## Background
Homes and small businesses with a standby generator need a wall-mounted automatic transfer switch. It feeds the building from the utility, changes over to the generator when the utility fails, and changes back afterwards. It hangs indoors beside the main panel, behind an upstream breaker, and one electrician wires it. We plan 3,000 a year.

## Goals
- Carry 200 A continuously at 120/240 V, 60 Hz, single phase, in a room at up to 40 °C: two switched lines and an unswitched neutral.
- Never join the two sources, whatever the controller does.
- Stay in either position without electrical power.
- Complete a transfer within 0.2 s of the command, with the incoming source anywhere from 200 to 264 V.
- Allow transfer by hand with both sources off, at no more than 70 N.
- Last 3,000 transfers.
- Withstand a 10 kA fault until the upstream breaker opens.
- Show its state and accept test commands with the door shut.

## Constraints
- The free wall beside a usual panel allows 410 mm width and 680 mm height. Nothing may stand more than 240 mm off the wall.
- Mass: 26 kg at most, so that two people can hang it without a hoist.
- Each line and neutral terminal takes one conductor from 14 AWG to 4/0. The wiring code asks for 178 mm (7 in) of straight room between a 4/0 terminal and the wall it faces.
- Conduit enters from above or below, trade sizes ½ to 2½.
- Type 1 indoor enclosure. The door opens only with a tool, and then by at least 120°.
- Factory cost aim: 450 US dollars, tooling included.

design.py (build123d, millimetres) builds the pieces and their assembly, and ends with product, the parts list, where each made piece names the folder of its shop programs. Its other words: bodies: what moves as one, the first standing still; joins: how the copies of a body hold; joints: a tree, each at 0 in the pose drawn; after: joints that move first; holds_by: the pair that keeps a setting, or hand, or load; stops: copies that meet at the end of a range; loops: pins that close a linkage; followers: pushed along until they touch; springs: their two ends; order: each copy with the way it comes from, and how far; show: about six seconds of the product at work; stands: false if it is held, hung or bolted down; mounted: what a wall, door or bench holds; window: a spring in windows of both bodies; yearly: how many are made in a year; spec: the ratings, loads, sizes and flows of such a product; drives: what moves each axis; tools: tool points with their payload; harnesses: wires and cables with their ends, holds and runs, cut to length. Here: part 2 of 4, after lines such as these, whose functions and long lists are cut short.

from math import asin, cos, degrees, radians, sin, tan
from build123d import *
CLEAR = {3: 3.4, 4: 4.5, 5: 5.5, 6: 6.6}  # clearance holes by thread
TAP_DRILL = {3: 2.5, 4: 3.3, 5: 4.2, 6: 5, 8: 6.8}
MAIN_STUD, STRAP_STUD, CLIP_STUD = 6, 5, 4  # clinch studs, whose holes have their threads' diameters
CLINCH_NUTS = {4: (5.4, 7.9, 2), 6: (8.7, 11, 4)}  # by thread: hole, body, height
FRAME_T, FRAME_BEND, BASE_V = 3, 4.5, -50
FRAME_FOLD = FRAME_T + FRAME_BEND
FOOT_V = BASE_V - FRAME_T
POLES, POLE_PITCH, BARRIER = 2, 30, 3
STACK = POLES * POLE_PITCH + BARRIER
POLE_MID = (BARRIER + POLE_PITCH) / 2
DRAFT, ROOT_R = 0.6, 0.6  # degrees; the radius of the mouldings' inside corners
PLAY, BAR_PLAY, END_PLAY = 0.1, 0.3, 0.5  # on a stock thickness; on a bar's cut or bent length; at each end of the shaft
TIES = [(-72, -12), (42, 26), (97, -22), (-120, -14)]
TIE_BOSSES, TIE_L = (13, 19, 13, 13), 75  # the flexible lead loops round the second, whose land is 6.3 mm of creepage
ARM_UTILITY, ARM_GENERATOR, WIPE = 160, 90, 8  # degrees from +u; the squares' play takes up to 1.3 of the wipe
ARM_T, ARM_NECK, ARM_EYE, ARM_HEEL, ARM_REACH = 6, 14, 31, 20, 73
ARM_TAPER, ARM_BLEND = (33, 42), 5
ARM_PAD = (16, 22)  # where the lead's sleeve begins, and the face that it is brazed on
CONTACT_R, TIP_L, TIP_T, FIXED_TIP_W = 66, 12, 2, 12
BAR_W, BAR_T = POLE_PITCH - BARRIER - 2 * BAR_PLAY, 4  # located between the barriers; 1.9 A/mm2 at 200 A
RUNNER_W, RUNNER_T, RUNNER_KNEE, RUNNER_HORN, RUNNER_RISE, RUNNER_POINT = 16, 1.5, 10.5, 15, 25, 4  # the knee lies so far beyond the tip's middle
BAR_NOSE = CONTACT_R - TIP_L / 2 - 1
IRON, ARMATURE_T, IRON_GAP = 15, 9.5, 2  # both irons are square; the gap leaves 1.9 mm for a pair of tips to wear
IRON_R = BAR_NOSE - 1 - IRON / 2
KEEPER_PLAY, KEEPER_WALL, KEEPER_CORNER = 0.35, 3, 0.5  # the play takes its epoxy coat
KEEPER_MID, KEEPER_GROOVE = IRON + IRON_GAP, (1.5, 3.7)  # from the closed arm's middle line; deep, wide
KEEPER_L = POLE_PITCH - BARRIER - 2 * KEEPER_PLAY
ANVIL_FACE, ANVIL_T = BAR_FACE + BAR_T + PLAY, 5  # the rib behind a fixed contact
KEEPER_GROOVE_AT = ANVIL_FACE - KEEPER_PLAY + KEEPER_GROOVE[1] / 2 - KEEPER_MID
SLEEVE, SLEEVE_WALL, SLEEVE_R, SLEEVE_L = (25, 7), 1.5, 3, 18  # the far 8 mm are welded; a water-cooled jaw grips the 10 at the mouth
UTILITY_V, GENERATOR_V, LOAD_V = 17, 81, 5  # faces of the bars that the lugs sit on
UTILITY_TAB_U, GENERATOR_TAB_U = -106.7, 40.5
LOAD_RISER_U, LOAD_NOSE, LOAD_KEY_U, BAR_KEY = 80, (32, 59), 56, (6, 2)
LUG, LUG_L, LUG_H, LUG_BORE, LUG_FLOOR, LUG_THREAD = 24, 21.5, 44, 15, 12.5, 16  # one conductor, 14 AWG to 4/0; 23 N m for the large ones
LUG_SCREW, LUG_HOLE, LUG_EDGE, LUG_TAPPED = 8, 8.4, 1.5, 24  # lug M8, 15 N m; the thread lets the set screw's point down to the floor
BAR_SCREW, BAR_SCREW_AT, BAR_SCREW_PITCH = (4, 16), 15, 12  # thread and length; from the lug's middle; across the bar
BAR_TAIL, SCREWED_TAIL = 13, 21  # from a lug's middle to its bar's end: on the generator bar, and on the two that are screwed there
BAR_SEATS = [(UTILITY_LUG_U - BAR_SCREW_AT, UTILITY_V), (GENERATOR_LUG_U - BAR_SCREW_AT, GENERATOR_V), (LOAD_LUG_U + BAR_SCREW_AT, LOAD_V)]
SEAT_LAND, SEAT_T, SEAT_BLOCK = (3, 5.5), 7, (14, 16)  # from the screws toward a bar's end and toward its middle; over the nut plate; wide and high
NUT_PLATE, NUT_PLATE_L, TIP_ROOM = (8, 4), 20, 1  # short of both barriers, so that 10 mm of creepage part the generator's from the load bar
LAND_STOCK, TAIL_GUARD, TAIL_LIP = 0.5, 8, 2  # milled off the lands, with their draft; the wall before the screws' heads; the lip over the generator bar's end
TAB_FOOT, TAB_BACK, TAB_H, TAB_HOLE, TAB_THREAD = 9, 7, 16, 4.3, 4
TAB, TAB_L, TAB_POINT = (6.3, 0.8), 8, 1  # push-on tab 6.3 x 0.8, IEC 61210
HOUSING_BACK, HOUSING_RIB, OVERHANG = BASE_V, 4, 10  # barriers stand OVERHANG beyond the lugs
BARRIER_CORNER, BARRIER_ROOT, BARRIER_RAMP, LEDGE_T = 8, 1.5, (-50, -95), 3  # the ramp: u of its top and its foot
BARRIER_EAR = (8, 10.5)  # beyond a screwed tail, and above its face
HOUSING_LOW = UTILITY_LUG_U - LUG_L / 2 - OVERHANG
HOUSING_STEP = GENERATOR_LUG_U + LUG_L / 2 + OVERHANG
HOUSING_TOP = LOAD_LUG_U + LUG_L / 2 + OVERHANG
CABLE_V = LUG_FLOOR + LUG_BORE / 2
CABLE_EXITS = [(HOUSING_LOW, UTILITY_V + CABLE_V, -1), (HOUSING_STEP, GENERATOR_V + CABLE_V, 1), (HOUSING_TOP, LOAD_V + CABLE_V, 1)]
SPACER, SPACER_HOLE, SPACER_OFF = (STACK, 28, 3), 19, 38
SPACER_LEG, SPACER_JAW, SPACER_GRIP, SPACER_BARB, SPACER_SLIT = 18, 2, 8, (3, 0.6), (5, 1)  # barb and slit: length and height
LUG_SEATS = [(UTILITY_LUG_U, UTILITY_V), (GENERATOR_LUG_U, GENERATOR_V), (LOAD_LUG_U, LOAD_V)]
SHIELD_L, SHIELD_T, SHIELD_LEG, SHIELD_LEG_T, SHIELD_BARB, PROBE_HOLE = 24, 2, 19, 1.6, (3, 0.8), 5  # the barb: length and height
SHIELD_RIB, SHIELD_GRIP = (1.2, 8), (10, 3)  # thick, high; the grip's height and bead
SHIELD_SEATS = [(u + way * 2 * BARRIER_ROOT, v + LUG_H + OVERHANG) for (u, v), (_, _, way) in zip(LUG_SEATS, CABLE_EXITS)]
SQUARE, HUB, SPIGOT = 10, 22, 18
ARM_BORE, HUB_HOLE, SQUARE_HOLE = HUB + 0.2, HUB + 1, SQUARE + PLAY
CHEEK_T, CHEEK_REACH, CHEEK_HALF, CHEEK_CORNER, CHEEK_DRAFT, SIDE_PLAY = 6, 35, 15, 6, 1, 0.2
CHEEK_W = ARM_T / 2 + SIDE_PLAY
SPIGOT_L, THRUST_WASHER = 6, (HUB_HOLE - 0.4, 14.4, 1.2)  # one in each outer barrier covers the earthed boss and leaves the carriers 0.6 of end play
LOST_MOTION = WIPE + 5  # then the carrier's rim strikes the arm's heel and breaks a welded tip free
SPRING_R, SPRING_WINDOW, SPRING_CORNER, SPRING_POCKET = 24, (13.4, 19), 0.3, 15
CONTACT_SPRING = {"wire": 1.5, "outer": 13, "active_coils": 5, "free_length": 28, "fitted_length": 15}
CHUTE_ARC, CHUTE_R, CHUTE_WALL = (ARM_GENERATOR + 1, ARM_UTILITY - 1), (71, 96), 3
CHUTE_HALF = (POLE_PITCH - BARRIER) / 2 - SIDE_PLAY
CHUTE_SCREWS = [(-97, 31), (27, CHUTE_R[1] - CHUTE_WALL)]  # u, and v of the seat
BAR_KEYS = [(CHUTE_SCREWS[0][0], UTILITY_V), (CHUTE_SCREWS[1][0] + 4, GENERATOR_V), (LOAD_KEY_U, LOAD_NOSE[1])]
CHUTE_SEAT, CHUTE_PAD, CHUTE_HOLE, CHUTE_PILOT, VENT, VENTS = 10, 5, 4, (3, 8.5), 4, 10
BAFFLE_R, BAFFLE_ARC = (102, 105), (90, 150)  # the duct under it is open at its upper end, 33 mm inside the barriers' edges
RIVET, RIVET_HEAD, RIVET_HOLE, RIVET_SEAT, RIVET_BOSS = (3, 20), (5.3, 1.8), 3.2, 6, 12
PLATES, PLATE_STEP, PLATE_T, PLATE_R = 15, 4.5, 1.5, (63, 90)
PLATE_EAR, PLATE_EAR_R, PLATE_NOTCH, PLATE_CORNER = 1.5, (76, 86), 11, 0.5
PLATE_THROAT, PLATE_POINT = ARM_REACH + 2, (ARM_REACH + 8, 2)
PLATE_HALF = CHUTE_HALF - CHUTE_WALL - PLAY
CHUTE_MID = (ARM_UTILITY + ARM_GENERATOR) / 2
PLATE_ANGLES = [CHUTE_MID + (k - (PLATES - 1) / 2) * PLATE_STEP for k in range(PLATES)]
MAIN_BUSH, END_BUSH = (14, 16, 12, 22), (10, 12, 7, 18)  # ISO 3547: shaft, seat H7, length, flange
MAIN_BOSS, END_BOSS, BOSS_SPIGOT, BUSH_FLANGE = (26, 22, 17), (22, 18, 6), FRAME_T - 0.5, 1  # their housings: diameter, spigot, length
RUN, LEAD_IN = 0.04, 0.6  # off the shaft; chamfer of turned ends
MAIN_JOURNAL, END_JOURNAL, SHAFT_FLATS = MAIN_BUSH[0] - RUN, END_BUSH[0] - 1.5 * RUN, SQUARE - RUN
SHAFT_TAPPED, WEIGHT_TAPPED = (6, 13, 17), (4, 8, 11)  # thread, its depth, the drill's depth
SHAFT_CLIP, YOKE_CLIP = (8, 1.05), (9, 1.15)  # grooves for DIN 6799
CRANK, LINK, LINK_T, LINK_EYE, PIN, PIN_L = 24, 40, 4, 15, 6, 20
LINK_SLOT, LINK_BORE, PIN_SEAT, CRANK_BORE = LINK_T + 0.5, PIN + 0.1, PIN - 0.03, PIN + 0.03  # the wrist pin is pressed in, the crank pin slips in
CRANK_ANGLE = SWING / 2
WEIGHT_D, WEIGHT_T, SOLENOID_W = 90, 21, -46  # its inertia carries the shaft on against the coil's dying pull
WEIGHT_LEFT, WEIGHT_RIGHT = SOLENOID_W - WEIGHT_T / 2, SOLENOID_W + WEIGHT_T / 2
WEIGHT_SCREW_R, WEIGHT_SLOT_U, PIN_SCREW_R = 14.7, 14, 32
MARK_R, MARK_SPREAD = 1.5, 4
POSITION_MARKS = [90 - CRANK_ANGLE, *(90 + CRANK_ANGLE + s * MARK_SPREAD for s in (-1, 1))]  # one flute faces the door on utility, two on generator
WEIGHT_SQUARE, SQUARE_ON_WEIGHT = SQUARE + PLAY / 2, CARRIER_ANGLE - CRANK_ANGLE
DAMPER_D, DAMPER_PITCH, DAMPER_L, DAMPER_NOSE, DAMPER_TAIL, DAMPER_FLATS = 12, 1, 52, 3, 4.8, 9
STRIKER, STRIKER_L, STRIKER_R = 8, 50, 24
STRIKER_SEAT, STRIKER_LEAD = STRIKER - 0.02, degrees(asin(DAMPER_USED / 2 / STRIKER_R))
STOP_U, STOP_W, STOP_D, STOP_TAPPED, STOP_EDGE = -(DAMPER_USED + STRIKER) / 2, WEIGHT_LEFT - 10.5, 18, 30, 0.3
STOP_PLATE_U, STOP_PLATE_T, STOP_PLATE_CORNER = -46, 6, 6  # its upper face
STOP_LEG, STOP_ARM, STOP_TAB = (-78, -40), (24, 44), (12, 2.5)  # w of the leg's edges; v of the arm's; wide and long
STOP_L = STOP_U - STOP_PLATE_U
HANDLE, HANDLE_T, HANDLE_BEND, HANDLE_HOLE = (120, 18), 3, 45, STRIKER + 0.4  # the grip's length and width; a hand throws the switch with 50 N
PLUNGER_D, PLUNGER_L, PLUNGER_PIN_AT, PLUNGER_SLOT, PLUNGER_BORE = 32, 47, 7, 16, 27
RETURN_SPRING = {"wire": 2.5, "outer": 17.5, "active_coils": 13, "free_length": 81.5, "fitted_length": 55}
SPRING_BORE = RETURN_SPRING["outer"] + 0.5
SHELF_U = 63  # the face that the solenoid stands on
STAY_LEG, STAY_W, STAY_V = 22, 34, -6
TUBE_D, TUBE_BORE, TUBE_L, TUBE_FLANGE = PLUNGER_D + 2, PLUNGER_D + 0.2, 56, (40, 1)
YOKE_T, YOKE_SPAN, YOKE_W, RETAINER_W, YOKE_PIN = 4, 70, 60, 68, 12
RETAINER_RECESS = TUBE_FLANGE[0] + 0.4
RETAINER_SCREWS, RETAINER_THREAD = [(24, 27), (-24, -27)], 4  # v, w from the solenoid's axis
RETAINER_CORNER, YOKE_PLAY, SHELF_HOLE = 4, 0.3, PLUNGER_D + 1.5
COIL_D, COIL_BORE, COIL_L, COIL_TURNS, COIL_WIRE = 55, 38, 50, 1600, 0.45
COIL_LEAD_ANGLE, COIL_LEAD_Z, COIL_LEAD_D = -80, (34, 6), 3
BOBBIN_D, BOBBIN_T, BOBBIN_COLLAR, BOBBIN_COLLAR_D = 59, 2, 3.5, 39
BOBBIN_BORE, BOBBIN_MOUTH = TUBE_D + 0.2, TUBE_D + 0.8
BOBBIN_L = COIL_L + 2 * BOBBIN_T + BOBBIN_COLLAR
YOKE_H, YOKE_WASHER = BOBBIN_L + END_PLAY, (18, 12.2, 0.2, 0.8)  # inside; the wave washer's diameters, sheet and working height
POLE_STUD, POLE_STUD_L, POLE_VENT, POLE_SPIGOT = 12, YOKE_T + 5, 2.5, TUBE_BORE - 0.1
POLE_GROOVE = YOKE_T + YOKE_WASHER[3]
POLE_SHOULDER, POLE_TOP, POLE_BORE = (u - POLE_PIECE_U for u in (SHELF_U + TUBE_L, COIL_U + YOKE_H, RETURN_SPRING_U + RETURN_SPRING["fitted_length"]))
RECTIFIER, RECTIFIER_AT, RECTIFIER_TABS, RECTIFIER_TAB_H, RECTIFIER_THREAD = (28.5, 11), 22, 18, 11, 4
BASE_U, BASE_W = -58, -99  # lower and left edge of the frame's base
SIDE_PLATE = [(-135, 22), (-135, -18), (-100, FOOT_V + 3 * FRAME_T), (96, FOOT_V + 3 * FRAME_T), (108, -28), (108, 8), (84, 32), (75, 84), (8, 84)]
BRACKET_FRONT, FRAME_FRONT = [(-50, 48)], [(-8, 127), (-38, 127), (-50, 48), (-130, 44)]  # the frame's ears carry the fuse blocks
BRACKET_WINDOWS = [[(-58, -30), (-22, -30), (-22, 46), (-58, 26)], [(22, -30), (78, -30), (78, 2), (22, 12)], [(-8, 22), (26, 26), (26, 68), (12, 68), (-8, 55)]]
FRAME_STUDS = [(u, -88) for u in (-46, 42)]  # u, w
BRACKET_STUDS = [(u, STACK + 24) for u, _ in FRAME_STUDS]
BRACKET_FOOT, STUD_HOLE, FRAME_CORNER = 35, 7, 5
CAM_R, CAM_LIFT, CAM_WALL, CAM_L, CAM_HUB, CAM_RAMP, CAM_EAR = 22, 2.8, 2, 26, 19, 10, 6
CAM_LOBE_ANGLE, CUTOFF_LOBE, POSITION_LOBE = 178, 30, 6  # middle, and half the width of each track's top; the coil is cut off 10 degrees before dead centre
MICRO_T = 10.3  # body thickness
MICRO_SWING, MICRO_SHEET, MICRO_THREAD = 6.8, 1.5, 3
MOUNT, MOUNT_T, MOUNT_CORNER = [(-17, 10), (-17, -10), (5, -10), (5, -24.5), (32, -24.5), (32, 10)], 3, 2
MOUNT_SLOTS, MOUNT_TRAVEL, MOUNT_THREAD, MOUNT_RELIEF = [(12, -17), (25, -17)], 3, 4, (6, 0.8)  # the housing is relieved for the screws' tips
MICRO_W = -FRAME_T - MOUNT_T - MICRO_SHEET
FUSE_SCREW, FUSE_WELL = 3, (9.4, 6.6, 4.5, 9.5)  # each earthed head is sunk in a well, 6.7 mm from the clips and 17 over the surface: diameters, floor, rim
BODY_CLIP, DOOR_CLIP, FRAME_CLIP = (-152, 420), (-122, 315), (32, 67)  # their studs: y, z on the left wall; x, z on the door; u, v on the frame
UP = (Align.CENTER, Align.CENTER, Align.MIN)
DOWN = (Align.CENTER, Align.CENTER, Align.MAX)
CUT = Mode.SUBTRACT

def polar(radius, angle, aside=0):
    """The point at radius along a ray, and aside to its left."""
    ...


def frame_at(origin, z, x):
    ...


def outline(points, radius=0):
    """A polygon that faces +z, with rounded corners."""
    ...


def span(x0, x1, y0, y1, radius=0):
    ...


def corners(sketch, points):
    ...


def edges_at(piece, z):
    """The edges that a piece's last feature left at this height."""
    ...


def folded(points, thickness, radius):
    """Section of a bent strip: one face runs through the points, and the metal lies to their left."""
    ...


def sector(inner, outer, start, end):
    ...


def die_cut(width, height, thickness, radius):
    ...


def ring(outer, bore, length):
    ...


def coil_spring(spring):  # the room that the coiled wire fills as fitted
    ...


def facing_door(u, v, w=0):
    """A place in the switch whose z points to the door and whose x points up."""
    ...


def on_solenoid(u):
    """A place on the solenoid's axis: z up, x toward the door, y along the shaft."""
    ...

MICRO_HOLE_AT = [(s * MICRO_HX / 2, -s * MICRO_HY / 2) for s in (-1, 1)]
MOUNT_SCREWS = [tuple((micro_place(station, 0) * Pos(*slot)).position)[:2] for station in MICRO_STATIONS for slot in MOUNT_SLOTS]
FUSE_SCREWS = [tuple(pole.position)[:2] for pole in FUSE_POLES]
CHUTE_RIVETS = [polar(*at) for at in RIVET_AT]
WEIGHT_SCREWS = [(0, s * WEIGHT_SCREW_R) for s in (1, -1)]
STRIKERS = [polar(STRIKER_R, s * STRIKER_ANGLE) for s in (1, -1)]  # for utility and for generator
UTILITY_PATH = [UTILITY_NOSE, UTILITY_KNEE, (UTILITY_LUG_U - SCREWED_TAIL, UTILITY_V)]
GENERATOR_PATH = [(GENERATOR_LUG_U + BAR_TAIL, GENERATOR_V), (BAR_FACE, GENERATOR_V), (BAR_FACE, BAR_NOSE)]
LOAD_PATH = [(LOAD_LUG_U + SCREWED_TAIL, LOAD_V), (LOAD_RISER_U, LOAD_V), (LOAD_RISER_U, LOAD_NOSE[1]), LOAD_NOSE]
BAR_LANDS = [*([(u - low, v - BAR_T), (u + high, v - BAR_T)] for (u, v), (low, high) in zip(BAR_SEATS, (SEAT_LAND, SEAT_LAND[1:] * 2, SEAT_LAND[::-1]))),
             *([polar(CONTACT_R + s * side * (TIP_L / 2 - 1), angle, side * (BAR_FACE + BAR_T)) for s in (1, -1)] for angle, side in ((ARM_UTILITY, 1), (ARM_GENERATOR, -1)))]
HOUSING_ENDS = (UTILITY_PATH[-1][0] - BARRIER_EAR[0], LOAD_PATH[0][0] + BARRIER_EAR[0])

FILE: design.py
# ================================================================ poles
def barrier_outline():
    """Stands past the lugs and the chute's outlet, and covers the frame's fuse ear."""
    utility, generator, load = (v + LUG_H + OVERHANG for v in (UTILITY_V, GENERATOR_V, LOAD_V))
    (low, top), low_ear, top_ear = HOUSING_ENDS, UTILITY_V + BARRIER_EAR[1], LOAD_V + BARRIER_EAR[1]
    front = [(HOUSING_TOP, load), (HOUSING_STEP, load), (HOUSING_STEP, generator), *zip(BARRIER_RAMP, (generator, utility)), (HOUSING_LOW, utility)]
    with BuildSketch() as sketch:
        add(outline([(HOUSING_LOW, low_ear), (low, low_ear), (low, HOUSING_BACK), (top, HOUSING_BACK), (top, top_ear), (HOUSING_TOP, top_ear), *front]))
        fillet(corners(sketch, [front[0], *front[2:]]), BARRIER_CORNER)
        fillet(corners(sketch, [front[1], (low, low_ear), (top, top_ear)]), BARRIER_ROOT)
        Circle(HUB_HOLE / 2, mode=CUT)
        with Locations(*TIES):
            Circle(CLEAR[5] / 2, mode=CUT)
    return sketch.sketch


def barb_grooves():
    """Where the lug shields and the cable spacers catch in an outer barrier."""
    with BuildSketch() as sketch:
        with Locations(*[(u, v - SHIELD_LEG + SHIELD_BARB[0] / 2) for u, v in SHIELD_SEATS]):
            Rectangle(SHIELD_L + 4 * PLAY, SHIELD_BARB[0] + 2 * PLAY)
        with Locations(*[(u - way * (SPACER_GRIP - SPACER_BARB[0] / 2), v) for u, v, way in CABLE_EXITS]):
            Rectangle(SPACER_BARB[0] + 2 * PLAY, SPACER_LEG + 4 * PLAY)
    return sketch.sketch


def keeper_outline():
    """A square with a groove in each flank."""
    deep, wide = KEEPER_GROOVE
    with BuildSketch() as sketch:
        Rectangle(IRON, IRON)
        with Locations((0, KEEPER_GROOVE_AT)), GridLocations(IRON, 0, 2, 1):
            Rectangle(2 * deep, wide, mode=CUT)
        fillet(sketch.vertices(), KEEPER_CORNER)
    return sketch.sketch


def contact_seat(angle, side):
    """The anvil behind a fixed contact, and the pocket whose lips hold its keeper back."""
    (deep, wide), inside = KEEPER_GROOVE, IRON / 2 + KEEPER_PLAY
    outside, lip, floor = inside + KEEPER_WALL, ANVIL_FACE + wide - 2 * KEEPER_PLAY, KEEPER_MID + inside
    end, back = CONTACT_R + TIP_L / 2 - IRON_R, floor + KEEPER_WALL
    flank = [(inside, floor), (inside, lip), (inside - deep, lip), (inside - deep, ANVIL_FACE)]
    anvil = [(end, ANVIL_FACE), (end, ANVIL_FACE + ANVIL_T), (outside, back)]
    points = [(-outside, back), (-outside, lip), (-inside, ANVIL_FACE), *[(-x, y) for x, y in flank[::-1]], *flank, *anvil]
    return outline([polar(IRON_R + x, angle, side * y) for x, y in points], ROOT_R)


def land_strip(land, near, far):
    """A strip along a land, between two distances from its face toward the bar."""
    start, end = map(Vector, land)
    return frame_at(start, (0, 0, 1), end - start) * span(0, (end - start).length, near, far)


def housing_ribs():
    """Seats that hold the three bars, the chute's bosses, and the walls between the sources and the load.
    The upper boss carries a wall that keeps the chute's gas from the generator's lug and tab."""
    half, under = HOUSING_RIB / 2, BAR_T + PLAY
    back, shelf = HOUSING_BACK + half, LOAD_NOSE[1] + BAR_PLAY + half
    anvil, load_wall = ANVIL_FACE + ANVIL_T, LOAD_RISER_U + BAR_PLAY + HOUSING_RIB
    ribs = [span(*HOUSING_ENDS, HOUSING_BACK, HOUSING_BACK + HOUSING_RIB)]
    for (tail, top), way in ((UTILITY_PATH[-1], -1), (LOAD_PATH[0], 1)):
        ribs.append(span(tail + way * BAR_PLAY, tail + way * (BAR_PLAY + HOUSING_RIB), back, top + TAIL_GUARD))
    end, ledge, lip = GENERATOR_PATH[0][0] + BAR_PLAY, GENERATOR_V - under, GENERATOR_V + PLAY
    ribs.append(outline([(end, shelf), (end + HOUSING_RIB, shelf), (end + HOUSING_RIB, lip + LEDGE_T), (end - TAIL_LIP, lip + LEDGE_T), (end - TAIL_LIP, lip), (end, lip),
                         (end, ledge), (end - HOUSING_RIB, ledge), (end - HOUSING_RIB, ledge - LEDGE_T), (end, ledge - 2 * LEDGE_T)]))
    flank = [(SEAT_LAND[1], BAR_T + 1), (SEAT_LAND[1], BAR_T + LEDGE_T), (SEAT_BLOCK[0] / 2, BAR_T + LEDGE_T + half), (SEAT_BLOCK[0] / 2, BAR_T + SEAT_BLOCK[1])]
    walled = [(SCREWED_TAIL - BAR_SCREW_AT + half, y) for _, y in (flank[0], flank[-1])]
    for (u, v), (lower, upper) in zip(BAR_SEATS, ((walled, flank), (flank, flank), (flank, walled))):
        ribs.append(outline([*[(u - x, v - y) for x, y in lower], *[(u + x, v - y) for x, y in upper[::-1]]]))
    ribs += [land_strip(land, -half, LAND_STOCK) for land in BAR_LANDS]
    (low_u, low_v), (top_u, top_v) = CHUTE_SCREWS
    boss, wall, edge = top_u - CHUTE_SEAT / 2, top_u + CHUTE_SEAT / 2 + ROOT_R, SHIELD_SEATS[1][1]
    ribs += [span(low_u - half, low_u + half, back, UTILITY_V - under), span(low_u - CHUTE_SEAT / 2, low_u + CHUTE_SEAT / 2, UTILITY_V + PLAY, low_v, 1),
             span(top_u - half, top_u + half, shelf, ledge),
             outline([(boss, lip), (wall + BARRIER, lip), (wall + BARRIER, edge), (wall, edge), (wall, top_v), (boss, top_v)], ROOT_R)]
    return ribs + [
        contact_seat(ARM_UTILITY, 1),
        contact_seat(ARM_GENERATOR, -1),
        span(TIES[0][0] - half, TIES[0][0] + half, back, polar(CONTACT_R, ARM_UTILITY, ANVIL_FACE + half)[1]),
        span(anvil, load_wall - half, shelf - half, shelf + half),
        span(load_wall - HOUSING_RIB, load_wall, LOAD_V + BAR_T, shelf + half),
        span(load_wall - half, load_wall + half, back, LOAD_V - under),
    ]


def housing_moulding():
    """Open toward the next pole, whose barrier shuts it."""
    deep = POLE_PITCH - BARRIER
    floor = Plane.XY.offset(BARRIER)
    with BuildPart() as housing:
        extrude(barrier_outline(), BARRIER)
        for rib in housing_ribs():
            extrude(floor * rib, deep, taper=DRAFT)
        for u, v in BAR_SEATS:
            roof, wide = v - BAR_T - SEAT_T, NUT_PLATE[0] / 2 + SIDE_PLAY
            pocket = span(u - wide, u + wide, roof - NUT_PLATE[1] - TIP_ROOM, roof)
            extrude(Plane.XY.offset(POLE_MID - NUT_PLATE_L / 2) * pocket, POLE_PITCH - POLE_MID + NUT_PLATE_L / 2, taper=-DRAFT, mode=CUT)
        with BuildSketch(floor):
            for tie, boss in zip(TIES, TIE_BOSSES):
                with Locations(tie):
                    Circle(boss / 2)
        extrude(amount=deep, taper=DRAFT)
        with BuildSketch(floor):
            with Locations(*TIES):
                Circle(CLEAR[5] / 2)
        extrude(amount=deep, taper=-DRAFT, mode=CUT)
        with BuildSketch(floor):  # keys in the bars' notches
            with Locations(*[(u, v - BAR_T / 2) for u, v in BAR_KEYS]):
                Rectangle(BAR_KEY[0] - 2 * BAR_PLAY, BAR_T + 2)
        extrude(amount=POLE_MID - BAR_W / 2 + BAR_KEY[1] - BARRIER)
        with BuildSketch(floor):  # ribs that keep the lugs from turning
            with Locations(*[(u, v + LUG_FLOOR / 2) for u, v in LUG_SEATS]):
                Rectangle(LUG_L - 2 * LUG_EDGE, HOUSING_RIB)
        extrude(amount=POLE_MID - LUG / 2 - BARRIER - SIDE_PLAY)
        extrude(barb_grooves(), SHIELD_BARB[1] + 2 * PLAY, mode=CUT)
        with Locations(*MOUNT_SCREWS):
            Cylinder(MOUNT_RELIEF[0] / 2, MOUNT_RELIEF[1], align=UP, mode=CUT)
    return housing.part


def make_pole_housing():
    with BuildPart() as housing:
        add(housing_moulding())
        for land in BAR_LANDS:  # milled square, so that the bars lie flat and the tips meet flat
            extrude(Plane.XY.offset(BARRIER) * land_strip(land, 0, BAR_T), POLE_PITCH, mode=CUT)
        with Locations(*[facing_door(u, v, POLE_MID) for u, v in CHUTE_SCREWS]):  # drilled after moulding
            Cylinder(CHUTE_PILOT[0] / 2, CHUTE_PILOT[1], align=DOWN, mode=CUT)
        with Locations(*[facing_door(u, v - BAR_T, POLE_MID) for u, v in BAR_SEATS]), GridLocations(0, BAR_SCREW_PITCH, 1, 2):
            Cylinder(CLEAR[BAR_SCREW[0]] / 2, SEAT_T, align=DOWN, mode=CUT)
    return housing.part


def make_end_barrier():
    with BuildPart() as barrier:
        extrude(barrier_outline(), BARRIER)
        extrude(Plane.XY.offset(BARRIER) * barb_grooves(), -SHIELD_BARB[1] - 2 * PLAY, mode=CUT)
    return barrier.part


def pole_bar(path, lug, seat, key, tab=None):
    """A bent bar with the lug's hole, two screw holes, a notch for the housing's key and, on the sources, the sensing tab's thread."""
    with BuildPart() as bar:
        extrude(folded(path, BAR_T, BAR_T), BAR_W / 2, both=True)
        with Locations(facing_door(*lug)):
            Cylinder(LUG_HOLE / 2, BAR_T, align=DOWN, mode=CUT)
        with Locations(facing_door(*seat)), GridLocations(0, BAR_SCREW_PITCH, 1, 2):
            Cylinder(CLEAR[BAR_SCREW[0]] / 2, BAR_T, align=DOWN, mode=CUT)
        with Locations((*key, -BAR_W / 2)):
            Box(BAR_KEY[0], 3 * BAR_T, BAR_KEY[1], align=UP, mode=CUT)
        if tab:
            with Locations(facing_door(*tab)):
                Cylinder(TAB_THREAD / 2, BAR_T, align=DOWN, mode=CUT)
    return bar.part


def make_utility_bar():
    return pole_bar(UTILITY_PATH, LUG_SEATS[0], BAR_SEATS[0], BAR_KEYS[0], (UTILITY_TAB_U, UTILITY_V))


def make_generator_bar():
    return pole_bar(GENERATOR_PATH, LUG_SEATS[1], BAR_SEATS[1], BAR_KEYS[1], (GENERATOR_TAB_U, GENERATOR_V))


def make_load_bar():
    """Reaches round the flexible lead's loop."""
    return pole_bar(LOAD_PATH, LUG_SEATS[2], BAR_SEATS[2], BAR_KEYS[2])


def make_nut_plate():
    """Slides to the floor of the pocket under a bar's seat; the next barrier shuts it in."""
    wide, thick = NUT_PLATE
    with BuildPart() as plate:
        Box(wide, NUT_PLATE_L, thick)
        with GridLocations(0, BAR_SCREW_PITCH, 1, 2):
            Cylinder(BAR_SCREW[0] / 2, thick, mode=CUT)
    return plate.part


def make_arc_runner():
    """Backs a fixed tip; its horn leads the arc's root off the silver, out to the end of the plate stack."""
    run, rise = polar(RUNNER_HORN, RUNNER_RISE)
    with BuildPart() as runner:
        extrude(Plane.XZ * folded([(BAR_NOSE - CONTACT_R, 0), (RUNNER_KNEE, 0), (RUNNER_KNEE + run, rise)], RUNNER_T, RUNNER_T), RUNNER_W / 2, both=True)
        chamfer(runner.faces().sort_by(Axis.X)[-1].edges().sort_by(SortBy.LENGTH)[:2], RUNNER_POINT)
    return runner.part


def make_fixed_tip():
    return die_cut(TIP_L, FIXED_TIP_W, TIP_T, 1)


def make_moving_tip():
    return die_cut(TIP_L, ARM_T, TIP_T, 1)


def make_contact_arm():
    """Turns on the carrier's hub; the spring in its window gives the wipe in both directions, and a heel stands out on each side of the eye.
    Chromium copper keeps a yield of 200 MPa through the short brazes; closing bends the neck with 90 at most."""
    eye, neck, pad = ARM_EYE / 2, ARM_NECK / 2, ARM_PAD[1]
    blade = [(ARM_TAPER[0], -ARM_HEEL), (ARM_TAPER[1], -neck), (ARM_REACH, -neck), (ARM_REACH, neck), (ARM_TAPER[1], neck), (ARM_TAPER[0], pad), (0, pad)]
    with BuildPart() as arm:
        with BuildSketch() as plan:
            add(outline([(0, -ARM_HEEL), *blade]))
            fillet(corners(plan, [*blade[:2], *blade[4:6]]), ARM_BLEND)
            fillet(corners(plan, [*blade[2:4], blade[6]]), 1)
            Circle(eye)
            Circle(ARM_BORE / 2, mode=CUT)
            with Locations((SPRING_R, 0)):
                RectangleRounded(*SPRING_WINDOW, SPRING_CORNER, mode=CUT)
        extrude(amount=ARM_T / 2, both=True)
    return arm.part


def make_armature():
    with BuildPart() as armature:
        Box(IRON, IRON, ARMATURE_T, align=UP)
    return armature.part


def make_keeper():
    with BuildPart() as keeper:
        extrude(keeper_outline(), KEEPER_L / 2, both=True)
    return keeper.part


def make_lead_sleeve():
    """Flat tube, brazed empty to the arm or the load bar. Only then are the ropes' stripped ends resistance-welded in its far end."""
    with BuildPart() as sleeve:
        with BuildSketch(Plane.YZ):
            RectangleRounded(*SLEEVE, SLEEVE_R)
            RectangleRounded(*(size - 2 * SLEEVE_WALL for size in SLEEVE), SLEEVE_R - SLEEVE_WALL, mode=CUT)
        extrude(amount=SLEEVE_L)
    return sleeve.part


def cheek_outline():
    with BuildSketch() as sketch:
        add(span(0, CHEEK_REACH, -CHEEK_HALF, CHEEK_HALF))
        fillet(sketch.vertices().group_by(Axis.X)[-1], CHEEK_CORNER)
        Circle(ARM_HEEL)
    return sketch.sketch


def carrier_side():
    """A cheek with the spring's pocket, and a sleeve that insulates the shaft as far as the barrier."""
    inside = Plane.XY.offset(CHEEK_W)
    with BuildPart() as side:
        extrude(inside * cheek_outline(), CHEEK_T, taper=CHEEK_DRAFT)
        with BuildSketch(inside):
            Circle(HUB / 2)
        extrude(amount=POLE_PITCH / 2 - CHEEK_W, taper=DRAFT)
        with BuildSketch(inside):
            with Locations((SPRING_R, 0)):
                Rectangle(SPRING_POCKET, SPRING_WINDOW[1])
        extrude(amount=CONTACT_SPRING["outer"] / 2 - CHEEK_W + SIDE_PLAY, taper=DRAFT, mode=CUT)
    return side.part


def make_contact_carrier():
    with BuildPart() as carrier:
        add(carrier_side())
        with BuildSketch(Plane.XY.offset(CHEEK_W)):
            Circle(HUB / 2)
        extrude(amount=-2 * CHEEK_W, taper=DRAFT)
        with BuildSketch(Plane.XY.offset(CHEEK_W)):  # the rim behind the arm's eye
            add(sector(ARM_EYE / 2 + 2 * SIDE_PLAY, ARM_HEEL, 90 + LOST_MOTION, 270 - LOST_MOTION))
        extrude(amount=-ARM_T, taper=DRAFT)
        with BuildSketch(Plane.XY.offset(-CHEEK_W)):
            Circle(SPIGOT / 2)
        extrude(amount=-SPIGOT_L, taper=DRAFT)
        with BuildSketch(Plane.XY.offset(CHEEK_W)):
            Rectangle(SQUARE_HOLE, SQUARE_HOLE)
        extrude(amount=POLE_PITCH / 2, both=True, taper=-DRAFT, mode=CUT)
    return carrier.part


def make_carrier_cheek():
    with BuildPart() as cheek:
        add(carrier_side())
        with BuildSketch(Plane.XY.offset(CHEEK_W)):
            Circle(SPIGOT / 2 + PLAY)
        extrude(amount=SPIGOT_L + SIDE_PLAY, taper=DRAFT, mode=CUT)
        with BuildSketch(Plane.XY.offset(CHEEK_W + SPIGOT_L)):
            Rectangle(SQUARE_HOLE, SQUARE_HOLE)
        extrude(amount=POLE_PITCH / 2, taper=-DRAFT, mode=CUT)
    return cheek.part


def make_thrust_washer():
    return ring(*THRUST_WASHER)


def make_left_chute_half():
    """Grooves in the cheek hold the arc plates; vents and screw holes lie in the seam. A baffle catches what the vents throw out
    and lets the gas out straight up, into the room between the barriers. A rivet at each of its ends joins the halves."""
    inner, outer = CHUTE_R
    (low_u, low_v), (top_u, top_v) = CHUTE_SCREWS
    with BuildSketch() as crown:
        add(sector(outer - CHUTE_WALL, outer, 90, ARM_UTILITY + 2))
        add(span(-2 * outer, 0, 0, low_v), mode=CUT)
        add(span(low_u - CHUTE_SEAT / 2, low_u + CHUTE_SEAT / 2 + CHUTE_WALL, low_v, low_v + CHUTE_WALL))
        add(span(0, top_u + CHUTE_SEAT / 2, top_v, outer))
        for u, v in CHUTE_SCREWS:
            add(span(u - CHUTE_SEAT / 2, u + CHUTE_SEAT / 2, v, v + CHUTE_PAD))
            fillet(corners(crown, [(u + s * CHUTE_SEAT / 2, v + CHUTE_PAD) for s in (-1, 1)]), CHUTE_WALL / 2)
    with BuildPart() as half:
        extrude(crown.sketch, CHUTE_HALF, taper=DRAFT)
        extrude(sector(inner, outer - 1, *CHUTE_ARC), CHUTE_WALL, taper=DRAFT)
        extrude(sector(*BAFFLE_R, *BAFFLE_ARC), CHUTE_HALF, taper=DRAFT)
        extrude(sector(outer - 1, BAFFLE_R[0] + 1, *BAFFLE_ARC), CHUTE_WALL)
        with BuildSketch(), Locations(*CHUTE_RIVETS):
            Circle(RIVET_BOSS / 2)
        extrude(amount=CHUTE_HALF, taper=DRAFT)
        with BuildSketch(), Locations(*CHUTE_RIVETS):
            Circle(RIVET_SEAT / 2)
        extrude(amount=CHUTE_HALF - RIVET[1] / 2, taper=DRAFT, mode=CUT)
        with BuildSketch(), Locations(*CHUTE_RIVETS):
            Circle(RIVET_HOLE / 2)
        extrude(amount=CHUTE_HALF, taper=-DRAFT, mode=CUT)
        with BuildSketch(Plane.XY.offset(CHUTE_WALL)):
            with PolarLocations(sum(PLATE_EAR_R) / 2, PLATES, PLATE_ANGLES[0], PLATES * PLATE_STEP):
                Rectangle(PLATE_EAR_R[1] - PLATE_EAR_R[0] + 2 * PLAY, PLATE_T + 2 * PLAY)
        extrude(amount=-PLATE_EAR, mode=CUT)
        with Locations((0, 0, CHUTE_HALF)), PolarLocations(outer, VENTS, CHUTE_MID - (VENTS - 1) / 2 * PLATE_STEP, VENTS * PLATE_STEP):
            Cylinder(VENT / 2, 3 * CHUTE_WALL, rotation=(0, 90, 0), mode=CUT)
        with Locations(*[facing_door(u, v, CHUTE_HALF) for u, v in CHUTE_SCREWS]):
            Cylinder(CHUTE_HOLE / 2, CHUTE_PAD, align=UP, mode=CUT)
    return half.part


def make_right_chute_half():
    with BuildPart() as half:
        add(make_left_chute_half())
        mirror(about=Plane.XY, mode=Mode.REPLACE)
    return half.part


def arc_plate_corners():
    (near, far), (ear0, ear1) = PLATE_R, PLATE_EAR_R
    edge = [(PLATE_THROAT, PLATE_NOTCH / 2), (near, PLATE_NOTCH / 2), (near, PLATE_HALF), (ear0, PLATE_HALF), (ear0, PLATE_HALF + PLATE_EAR),
            (ear1, PLATE_HALF + PLATE_EAR), (ear1, PLATE_HALF), (far, PLATE_HALF)]
    return [*edge, *[(x, -y) for x, y in edge[::-1]], PLATE_POINT]


def make_arc_plate():
    """The notch's point lies off the middle, and every other plate is turned over."""
    with BuildPart() as plate:
        extrude(outline(arc_plate_corners(), PLATE_CORNER), PLATE_T / 2, both=True)
    return plate.part


def make_lug():
    with BuildPart() as lug:
        Box(LUG_L, LUG, LUG_H, align=UP)
        fillet(lug.edges().filter_by(Axis.X), LUG_EDGE)
        Cylinder(LUG_SCREW / 2, CABLE_V, align=UP, mode=CUT)
        with Locations((0, 0, CABLE_V)):
            Cylinder(LUG_BORE / 2, LUG, rotation=(0, 90, 0), mode=CUT)
        with Locations((0, 0, LUG_H)):
            Cylinder(LUG_THREAD / 2, LUG_TAPPED, align=DOWN, mode=CUT)
    return lug.part


def make_sensing_tab():
    wide, thick = TAB
    with BuildPart() as tab:
        extrude(Plane.XZ * folded([(-TAB_FOOT / 2, 0), (TAB_BACK, 0), (TAB_BACK, TAB_H)], thick, thick), TAB_FOOT / 2, both=True)
        with Locations((TAB_BACK, 0, TAB_H)), GridLocations(0, wide + TAB_FOOT, 1, 2):
            Box(4 * thick, TAB_FOOT, TAB_L, align=DOWN, mode=CUT)
        chamfer(tab.edges().filter_by(Axis.X).group_by(Axis.Z)[-1], TAB_POINT)
        Cylinder(TAB_HOLE / 2, thick, align=UP, mode=CUT)
    return tab.part


def make_cable_spacer():
    """Braces two cables against fault forces. Each leg butts on an outer barrier's edge and grips it in a fork, whose outer jaw is barbed."""
    (wide, high, thick), (long, barb), (slit, gap) = SPACER, SPACER_BARB, SPACER_SLIT
    plate, outer, inner, catch = SPACER_OFF - OVERHANG, wide / 2, wide / 2 - BARRIER, long - SPACER_GRIP
    barbed = [(slit + 3 * SPACER_JAW, outer), (slit + SPACER_JAW, outer + SPACER_JAW), (-SPACER_GRIP, outer + SPACER_JAW), (-SPACER_GRIP, outer + 2 * PLAY),
              (catch - 1, outer - barb), (catch, outer - barb), (catch, outer), (slit, outer), (slit, outer - gap), (0, outer - gap)]
    plain = [(0, inner), (catch, inner), (-SPACER_GRIP, inner - barb), (-SPACER_GRIP, inner - SPACER_JAW), (SPACER_JAW, inner - SPACER_JAW), (slit + SPACER_JAW, inner)]
    with BuildPart() as spacer:
        extrude(outline([(plate, outer - ROOT_R), *barbed, *plain, (plate - 2 * thick, inner), (plate, inner - SPACER_JAW)]), SPACER_LEG / 2, both=True, taper=DRAFT)
        mirror(about=Plane.XZ)
        extrude(span(plate - thick / 2, plate + thick / 2, -outer, outer, ROOT_R), high / 2, both=True, taper=DRAFT)
        with Locations((plate, 0)), GridLocations(0, POLE_PITCH, 1, POLES):
            Cylinder(SPACER_HOLE / 2, thick, rotation=(0, 90, 0), mode=CUT)
    return spacer.part


def make_lug_shield():
    """Snaps over the barriers in front of a pair of lugs, with a rib against each barrier's inner faces; a meter's probe reaches each screw.
    The barbs are ramped both ways, so that a pull of 30 N on the grip takes it off."""
    (long, high), (rib, rib_high), inner = SHIELD_BARB, SHIELD_RIB, STACK / 2
    outer, catch = inner + SHIELD_LEG_T, long - SHIELD_LEG
    leg = [(outer, SHIELD_T), (outer, -SHIELD_LEG), (inner + 2 * PLAY, -SHIELD_LEG), (inner - high, catch - 1.5 * high), (inner - high, catch - high), (inner, catch),
           (inner, -2 * SHIELD_T), (inner + ROOT_R, 0)]
    for x, away in ((inner - BARRIER - PLAY, -1), (BARRIER / 2 + SIDE_PLAY, 1)):
        back = x + away * (ROOT_R + rib)
        leg += [(back, 0), (back, -rib_high), (x, -rib_high), (x, -2 * SHIELD_T), (x + away * ROOT_R, 0)][::away]
    with BuildSketch() as section:
        add(outline([*leg, *[(-x, y) for x, y in leg[::-1]]]))
        fillet(section.vertices().group_by(Axis.Y)[-2], ROOT_R)
        fillet(section.vertices().group_by(Axis.Y)[-1], SHIELD_T)
        add(span(-SHIELD_LEG_T / 2, SHIELD_LEG_T / 2, SHIELD_T, SHIELD_T + SHIELD_GRIP[0]))
        fillet(corners(section, [(s * SHIELD_LEG_T / 2, SHIELD_T) for s in (-1, 1)]), ROOT_R)
        with Locations((0, SHIELD_T + SHIELD_GRIP[0])):
            Circle(SHIELD_GRIP[1] / 2)
    with BuildPart() as shield:
        extrude(section.sketch, SHIELD_L / 2, both=True, taper=DRAFT)
        with GridLocations(POLE_PITCH, 0, POLES, 1):
            Cylinder(PROBE_HOLE / 2, 3 * SHIELD_T, rotation=(90, 0, 0), mode=CUT)
    return shield.part


# ================================================================ operator
def side_plate(foot, front, boss):
    """An upright plate on z = 0 to FRAME_T, with a foot folded toward z = foot."""
    root, top = FOOT_V + 3 * FRAME_T, SHELF_U - FRAME_FOLD
    path = [(root, 0), (FOOT_V, 0), (FOOT_V, foot)][::-1] if foot > 0 else [(root, FRAME_T), (FOOT_V, FRAME_T), (FOOT_V, foot)]
    with BuildPart() as plate:
        extrude(Plane.YZ.offset(BASE_U) * folded(path, FRAME_T, FRAME_BEND), top - BASE_U)
        with BuildSketch():
            add(outline(SIDE_PLATE + front, FRAME_CORNER))
            Circle(boss[1] / 2 + PLAY, mode=CUT)
            with Locations(*TIES):
                Circle(CLEAR[5] / 2, mode=CUT)
        extrude(amount=FRAME_T)
    return plate.part

def make_frame():
    """Base, side plate and the solenoid's shelf, folded from one blank."""
    shelf = folded([(SHELF_U - 3 * FRAME_T, FOOT_V), (SHELF_U, FOOT_V), (SHELF_U, YOKE_SPAN / 2)], FRAME_T, FRAME_BEND)
    with BuildPart() as frame:
        with Locations((0, 0, -FRAME_T)):
            add(side_plate(BASE_W + FRAME_T, FRAME_FRONT, MAIN_BOSS))
        extrude(Plane.XY.offset(BASE_W) * shelf, -BASE_W - FRAME_FOLD)
        with Locations(FRAME_CLIP):
            Cylinder(CLIP_STUD / 2, FRAME_T, align=DOWN, mode=CUT)
        with Locations(*FUSE_SCREWS):
            Cylinder(FUSE_SCREW / 2, FRAME_T, align=DOWN, mode=CUT)
        with Locations(*MOUNT_SCREWS):
            Cylinder(MOUNT_THREAD / 2, FRAME_T, align=DOWN, mode=CUT)
        with Locations(*[facing_door(u, BASE_V, w) for u, w in FRAME_STUDS]):
            Cylinder(STUD_HOLE / 2, FRAME_T, align=DOWN, mode=CUT)
        plate = STOP_PLATE_U - STOP_PLATE_T / 2
        with Locations(facing_door(plate, BASE_V, sum(STOP_LEG) / 2), (plate, sum(STOP_ARM) / 2)):  # slots for the stop plate's tabs
            Box(STOP_PLATE_T + 2 * PLAY, STOP_TAB[0] + 2 * FRAME_T, FRAME_T, align=DOWN, mode=CUT)
        with Locations(on_solenoid(SHELF_U)):
            Cylinder(SHELF_HOLE / 2, FRAME_T, align=DOWN, mode=CUT)
            with Locations(*RETAINER_SCREWS):
                Cylinder(CLINCH_NUTS[RETAINER_THREAD][0] / 2, FRAME_T, align=DOWN, mode=CUT)
    return frame.part


def make_shelf_stay():
    """An angle that ties the solenoid's shelf to the side plate, so that the pull cannot close the air gap."""
    with BuildPart() as stay:
        extrude(Plane.XZ * folded([(0, -STAY_LEG), (0, 0), (-STAY_LEG, 0)], FRAME_T, FRAME_T), STAY_W / 2, both=True)
    return stay.part


def make_end_bracket():
    with BuildPart() as bracket:
        add(side_plate(BRACKET_FOOT, BRACKET_FRONT, END_BOSS))
        for opening in BRACKET_WINDOWS:
            extrude(outline(opening, FRAME_CORNER), FRAME_T, mode=CUT)
        with Locations(*[facing_door(u, BASE_V, w - STACK) for u, w in BRACKET_STUDS]):
            Cylinder(STUD_HOLE / 2 + 0.5, FRAME_T, align=DOWN, mode=CUT)
    return bracket.part


def bearing_boss(boss, bush):
    """Seats a bush over its whole length; the bush's flange lies on its outer end and takes the shaft's thrust."""
    outer, spigot, long = boss
    with BuildPart() as housing:
        Cylinder(outer / 2, long, align=UP)
        Cylinder(spigot / 2, BOSS_SPIGOT, align=DOWN)
        Cylinder(bush[1] / 2, 2 * long, mode=CUT)
    return housing.part


def make_main_boss():
    return bearing_boss(MAIN_BOSS, MAIN_BUSH)


def make_end_boss():
    return bearing_boss(END_BOSS, END_BUSH)


def make_stop_plate():
    """Carries both dampers, from the frame's base across to its side plate; x points to the door and y along the shaft."""
    (left, right), (rear, front), (tab, long) = STOP_LEG, STOP_ARM, STOP_TAB
    with BuildPart() as plate:
        with BuildSketch() as plan:
            add(outline([(BASE_V, left), (front, left), (front, -FRAME_T), (rear, -FRAME_T), (rear, right), (BASE_V, right)]))
            fillet(corners(plan, [(front, left), (rear, right)]), STOP_PLATE_CORNER)
            with Locations((BASE_V, (left + right) / 2)):
                Rectangle(2 * long, tab)
            with Locations(((rear + front) / 2, -FRAME_T)):
                Rectangle(tab, 2 * long)
            with Locations((0, STOP_W)), GridLocations(2 * STRIKER_R, 0, 2, 1):
                Circle(DAMPER_D / 2 + PLAY, mode=CUT)
        extrude(amount=-STOP_PLATE_T)
    return plate.part


def make_stop_sleeve():
    """Screws on a damper's nose and is drawn against the stop plate by the damper's nut; its mouth is the fixed stop."""
    with BuildPart() as sleeve:
        Cylinder(STOP_D / 2, STOP_L, align=UP)
        chamfer(sleeve.edges().filter_by(GeomType.CIRCLE), STOP_EDGE)
        Cylinder((DAMPER_D - DAMPER_PITCH) / 2, STOP_L, align=UP, mode=CUT)
        Cylinder(DAMPER_D / 2, STOP_TAPPED, align=UP, mode=CUT)
    return sleeve.part


SHAFT_LEFT = WEIGHT_LEFT + 0.4
MAIN_BUSH_W, END_BUSH_W = -FRAME_T - MAIN_BOSS[2], STACK + FRAME_T + END_BOSS[2]
SHAFT_GROOVE = END_BUSH_W + BUSH_FLANGE + END_PLAY
SHAFT_STEP, SHAFT_RIGHT = STACK - BARRIER / 2, SHAFT_GROOVE + 4
SHAFT_SQUARES = [(SHAFT_LEFT, WEIGHT_RIGHT), (BARRIER / 2, SHAFT_STEP)]


def make_shaft():
    """Square for the weight, main journal, square for the carriers, end journal."""
    d, tapped, drilled = SHAFT_TAPPED
    with BuildPart() as shaft:
        with Locations((0, 0, SHAFT_LEFT)):
            Cylinder(MAIN_JOURNAL / 2, SHAFT_STEP - SHAFT_LEFT, align=UP)
        chamfer(shaft.edges().filter_by(GeomType.CIRCLE), LEAD_IN)
        with Locations((0, 0, SHAFT_STEP)):
            Cylinder(END_JOURNAL / 2, SHAFT_RIGHT - SHAFT_STEP, align=UP)
        chamfer(shaft.edges().group_by(Axis.Z)[-1], LEAD_IN)
        for start, end in SHAFT_SQUARES:
            with BuildSketch(Plane.XY.offset(start)):
                Circle(MAIN_JOURNAL)
                Rectangle(SHAFT_FLATS, SHAFT_FLATS, mode=CUT)
            extrude(amount=end - start, mode=CUT)
        with Locations((0, 0, SHAFT_GROOVE)):
            add(ring(MAIN_JOURNAL, *SHAFT_CLIP), mode=CUT)
        with Locations((0, 0, SHAFT_LEFT)):
            Cylinder(d / 2, tapped, align=UP, mode=CUT)
            Cylinder(TAP_DRILL[d] / 2, drilled, align=UP, mode=CUT)
    return shaft.part


def weight_outline():
    with BuildSketch() as sketch:
        Circle(WEIGHT_D / 2)
        RectangleRounded(WEIGHT_SQUARE, WEIGHT_SQUARE, 2 * PLAY, rotation=SQUARE_ON_WEIGHT, mode=CUT)
        with Locations(*[polar(WEIGHT_D / 2, angle) for angle in POSITION_MARKS]):
            Circle(MARK_R, mode=CUT)
    return sketch.sketch


def make_weight():
    """Flywheel and crank, with the pin on +x; an ear of the cam and a washer keep the pin in. The striker pins pass through both cheeks."""
    d, tapped, drilled = WEIGHT_TAPPED
    with BuildPart() as weight:
        extrude(weight_outline(), WEIGHT_T / 2, both=True)
        extrude(span(WEIGHT_SLOT_U, WEIGHT_D, -WEIGHT_D, WEIGHT_D), LINK_SLOT / 2, both=True, mode=CUT)
        with Locations((CRANK, 0)):
            Cylinder(CRANK_BORE / 2, WEIGHT_T, mode=CUT)
        with Locations(*STRIKERS):
            Cylinder(STRIKER_SEAT / 2, WEIGHT_T, mode=CUT)
        with Locations((PIN_SCREW_R, 0)):
            Cylinder(d / 2, WEIGHT_T / 2, align=DOWN, mode=CUT)
        with Locations((0, 0, WEIGHT_T / 2)), Locations(*WEIGHT_SCREWS):
            Cylinder(d / 2, tapped, align=DOWN, mode=CUT)
            Cylinder(TAP_DRILL[d] / 2, drilled, align=DOWN, mode=CUT)
    return weight.part


def cam_track(half):
    """The low track and one lobe, whose top reaches so many degrees to each side."""
    mid, top = CAM_LOBE_ANGLE - CRANK_ANGLE, CAM_R + CAM_LIFT
    with BuildSketch() as track:
        with BuildLine():
            CenterArc((0, 0), top, mid - half, 2 * half)
            Line(polar(top, mid + half), polar(CAM_R, mid + half + CAM_RAMP))
            CenterArc((0, 0), CAM_R, mid + half + CAM_RAMP, 360 - 2 * (half + CAM_RAMP))
            Line(polar(CAM_R, mid - half - CAM_RAMP), polar(top, mid - half))
        make_face()
    return track.sketch


def make_cam():
    """The wide lobe works the coil's cut-off switches, the narrow one the position switches; the hub runs against the main bush."""
    hub = MAIN_BUSH_W - BUSH_FLANGE - END_PLAY - WEIGHT_RIGHT
    with BuildPart() as cam:
        extrude(cam_track(POSITION_LOBE), CAM_L, taper=DRAFT)
        extrude(cam_track(CUTOFF_LOBE), MICRO_W - MICRO_T - WEIGHT_RIGHT, taper=DRAFT)
        extrude(span(CAM_R - CAM_WALL, CRANK + 1, -CAM_EAR / 2, CAM_EAR / 2, ROOT_R), CAM_WALL, taper=DRAFT)
        with BuildSketch(Plane.XY.offset(CAM_WALL)):
            Circle(CAM_R - CAM_WALL)
        extrude(amount=CAM_L, taper=-DRAFT, mode=CUT)
        fillet(edges_at(cam, CAM_WALL), ROOT_R)
        with BuildSketch():
            Circle(CAM_HUB / 2)
        extrude(amount=hub, taper=DRAFT)
        fillet(edges_at(cam, CAM_WALL), ROOT_R)
        with BuildSketch():
            Circle(MAIN_BUSH[0] / 2 + 0.05)
        extrude(amount=hub, taper=-DRAFT, mode=CUT)
        with Locations(*WEIGHT_SCREWS):
            Cylinder(CLEAR[4] / 2, CAM_WALL, align=UP, mode=CUT)
    return cam.part


def make_handle():
    """A pin spanner that is slipped over both striker pins, with both sources off. At all other times a wing nut holds it on the cabinet's back."""
    (reach, wide), pitch = HANDLE, 2 * STRIKERS[0][1]
    with BuildPart() as handle:
        with BuildSketch():
            for long, angle in ((reach, 0), (pitch, 180 - HANDLE_BEND)):
                with PolarLocations(long / 2, 1, angle):
                    SlotCenterToCenter(long, wide)
            with Locations((0, 0), polar(pitch, 180 - HANDLE_BEND)):
                Circle(HANDLE_HOLE / 2, mode=CUT)
        extrude(amount=HANDLE_T)
    return handle.part


def make_link():
    with BuildPart() as link:
        with BuildSketch():
            with Locations((LINK / 2, 0)):
                SlotCenterToCenter(LINK, LINK_EYE)
            with Locations((0, 0), (LINK, 0)):
                Circle(LINK_BORE / 2, mode=CUT)
        extrude(amount=LINK_T / 2, both=True)
    return link.part


def make_plunger():
    with BuildPart() as plunger:
        Cylinder(PLUNGER_D / 2, PLUNGER_L, align=UP)
        chamfer(plunger.edges().filter_by(GeomType.CIRCLE), LEAD_IN)
        Box(PLUNGER_D, LINK_SLOT, PLUNGER_SLOT, align=UP, mode=CUT)
        with Locations((0, 0, PLUNGER_PIN_AT)):
            Cylinder(PIN_SEAT / 2, PLUNGER_D + 1, rotation=(90, 0, 0), mode=CUT)
        with Locations((0, 0, PLUNGER_L)):
            Cylinder(SPRING_BORE / 2, PLUNGER_BORE, align=DOWN, mode=CUT)
    return plunger.part


def make_pole_piece():
    """The plunger's fixed stop; its stud passes the yoke and vents the tube."""
    with BuildPart() as pole:
        Cylinder(POLE_SPIGOT / 2, POLE_SHOULDER, align=UP)
        with Locations((0, 0, POLE_TOP)):
            Cylinder(TUBE_D / 2, POLE_TOP - POLE_SHOULDER, align=DOWN)
            Cylinder(POLE_STUD / 2, POLE_STUD_L, align=UP)
        chamfer(pole.edges().group_by(Axis.Z)[0] + pole.edges().group_by(Axis.Z)[-1], LEAD_IN)
        with Locations((0, 0, POLE_TOP + POLE_GROOVE)):
            add(ring(TUBE_D, *YOKE_CLIP), mode=CUT)
        Cylinder(SPRING_BORE / 2, POLE_BORE, align=UP, mode=CUT)
        Cylinder(POLE_VENT / 2, POLE_TOP + POLE_STUD_L, align=UP, mode=CUT)
    return pole.part


def make_core_tube():
    with BuildPart() as tube:
        Cylinder(TUBE_D / 2, TUBE_L, align=UP)
        Cylinder(TUBE_FLANGE[0] / 2, TUBE_FLANGE[1], align=UP)
        Cylinder(TUBE_BORE / 2, TUBE_L, align=UP, mode=CUT)
    return tube.part


def make_retainer():
    """Clamps the tube's flange, locates the yoke and closes its magnetic circuit."""
    with BuildPart() as retainer:
        with BuildSketch():
            RectangleRounded(YOKE_SPAN, RETAINER_W, RETAINER_CORNER)
            Circle(TUBE_D / 2 + PLAY, mode=CUT)
            with GridLocations(YOKE_SPAN, 0, 2, 1):
                Rectangle(2 * (YOKE_T + YOKE_PLAY), YOKE_PIN + YOKE_PLAY, mode=CUT)
            with Locations(*RETAINER_SCREWS):
                Circle(CLEAR[4] / 2, mode=CUT)
        extrude(amount=YOKE_T)
        Cylinder(RETAINER_RECESS / 2, TUBE_FLANGE[1], align=UP, mode=CUT)
    return retainer.part


def make_yoke():
    leg, top = YOKE_SPAN / 2, YOKE_H + YOKE_T
    with BuildPart() as yoke:
        extrude(Plane.XZ * folded([(leg, 0), (leg, top), (-leg, top), (-leg, 0)], YOKE_T, YOKE_T), YOKE_W / 2, both=True)
        with GridLocations(YOKE_SPAN - YOKE_T, 0, 2, 1):
            Box(YOKE_T, YOKE_PIN, YOKE_T - 0.5, align=DOWN)
        Cylinder(POLE_STUD / 2 + 0.2, top, align=UP, mode=CUT)
        with Locations((leg, 0, RECTIFIER_AT)):
            Cylinder(RECTIFIER_THREAD / 2, 2 * YOKE_T, rotation=(0, 90, 0), mode=CUT)
    return yoke.part


def make_bobbin():
    """The flanges taper away from the parting plane, y = 0."""
    bore, mouth, barrel, collar, rim = (d / 2 for d in (BOBBIN_BORE, BOBBIN_MOUTH, COIL_BORE, BOBBIN_COLLAR_D, BOBBIN_D))
    top, thin = COIL_L + 2 * BOBBIN_T, BOBBIN_T - BOBBIN_D * tan(radians(DRAFT))
    with BuildPart() as bobbin:
        Cylinder(rim, BOBBIN_T, align=UP)
        extrude(Plane.YZ * outline([(-BOBBIN_D, 0), (BOBBIN_D, 0), (BOBBIN_D, thin), (0, BOBBIN_T), (-BOBBIN_D, thin)]), BOBBIN_D, both=True, mode=Mode.INTERSECT)
        Cylinder((mouth + barrel) / 2, BOBBIN_T, align=UP, mode=CUT)
        mirror(about=Plane.XY.offset(top / 2))
        revolve(Plane.XZ * outline([(mouth, 0), (barrel, 0), (barrel, top), (collar, top), (collar - PLAY, BOBBIN_L), (mouth, BOBBIN_L), (bore, BOBBIN_L / 2)]), Axis.Z)
        fillet(bobbin.faces().sort_by_distance((barrel, 0, top / 2))[0].edges().filter_by(GeomType.LINE, reverse=True), ROOT_R)
        fillet(bobbin.edges().sort_by_distance((0, collar, top))[0], ROOT_R)
    return bobbin.part


def make_coil():
    with BuildPart() as coil:
        add(ring(COIL_D, COIL_BORE, COIL_L))
        fillet(coil.edges().filter_by(GeomType.CIRCLE).group_by(SortBy.RADIUS)[0], ROOT_R)
    return coil.part


def make_coil_jacket():
    """Resin that is cast round the winding and its two leads, flush with the bobbin's flanges."""
    with BuildPart() as jacket:
        add(ring(BOBBIN_D, COIL_D, COIL_L))
        with Locations(*[(COIL_D / 2, 0, z) for z in COIL_LEAD_Z]):
            Cylinder(COIL_LEAD_D / 2, 2 * (BOBBIN_D - COIL_D), rotation=(0, 90, 0), mode=CUT)
    return jacket.part


def make_return_spring():
    return coil_spring(RETURN_SPRING)


def make_contact_spring():
    return coil_spring(CONTACT_SPRING)


def make_switch_plate():
    with BuildPart() as plate:
        with BuildSketch():
            add(outline(MOUNT, MOUNT_CORNER))
            with Locations(*MOUNT_SLOTS):
                SlotCenterToCenter(MOUNT_TRAVEL, CLEAR[MOUNT_THREAD], rotation=90, mode=CUT)
            with Locations(*MICRO_HOLE_AT):
                Circle(MICRO_THREAD / 2, mode=CUT)
        extrude(amount=MOUNT_T)
    return plate.part
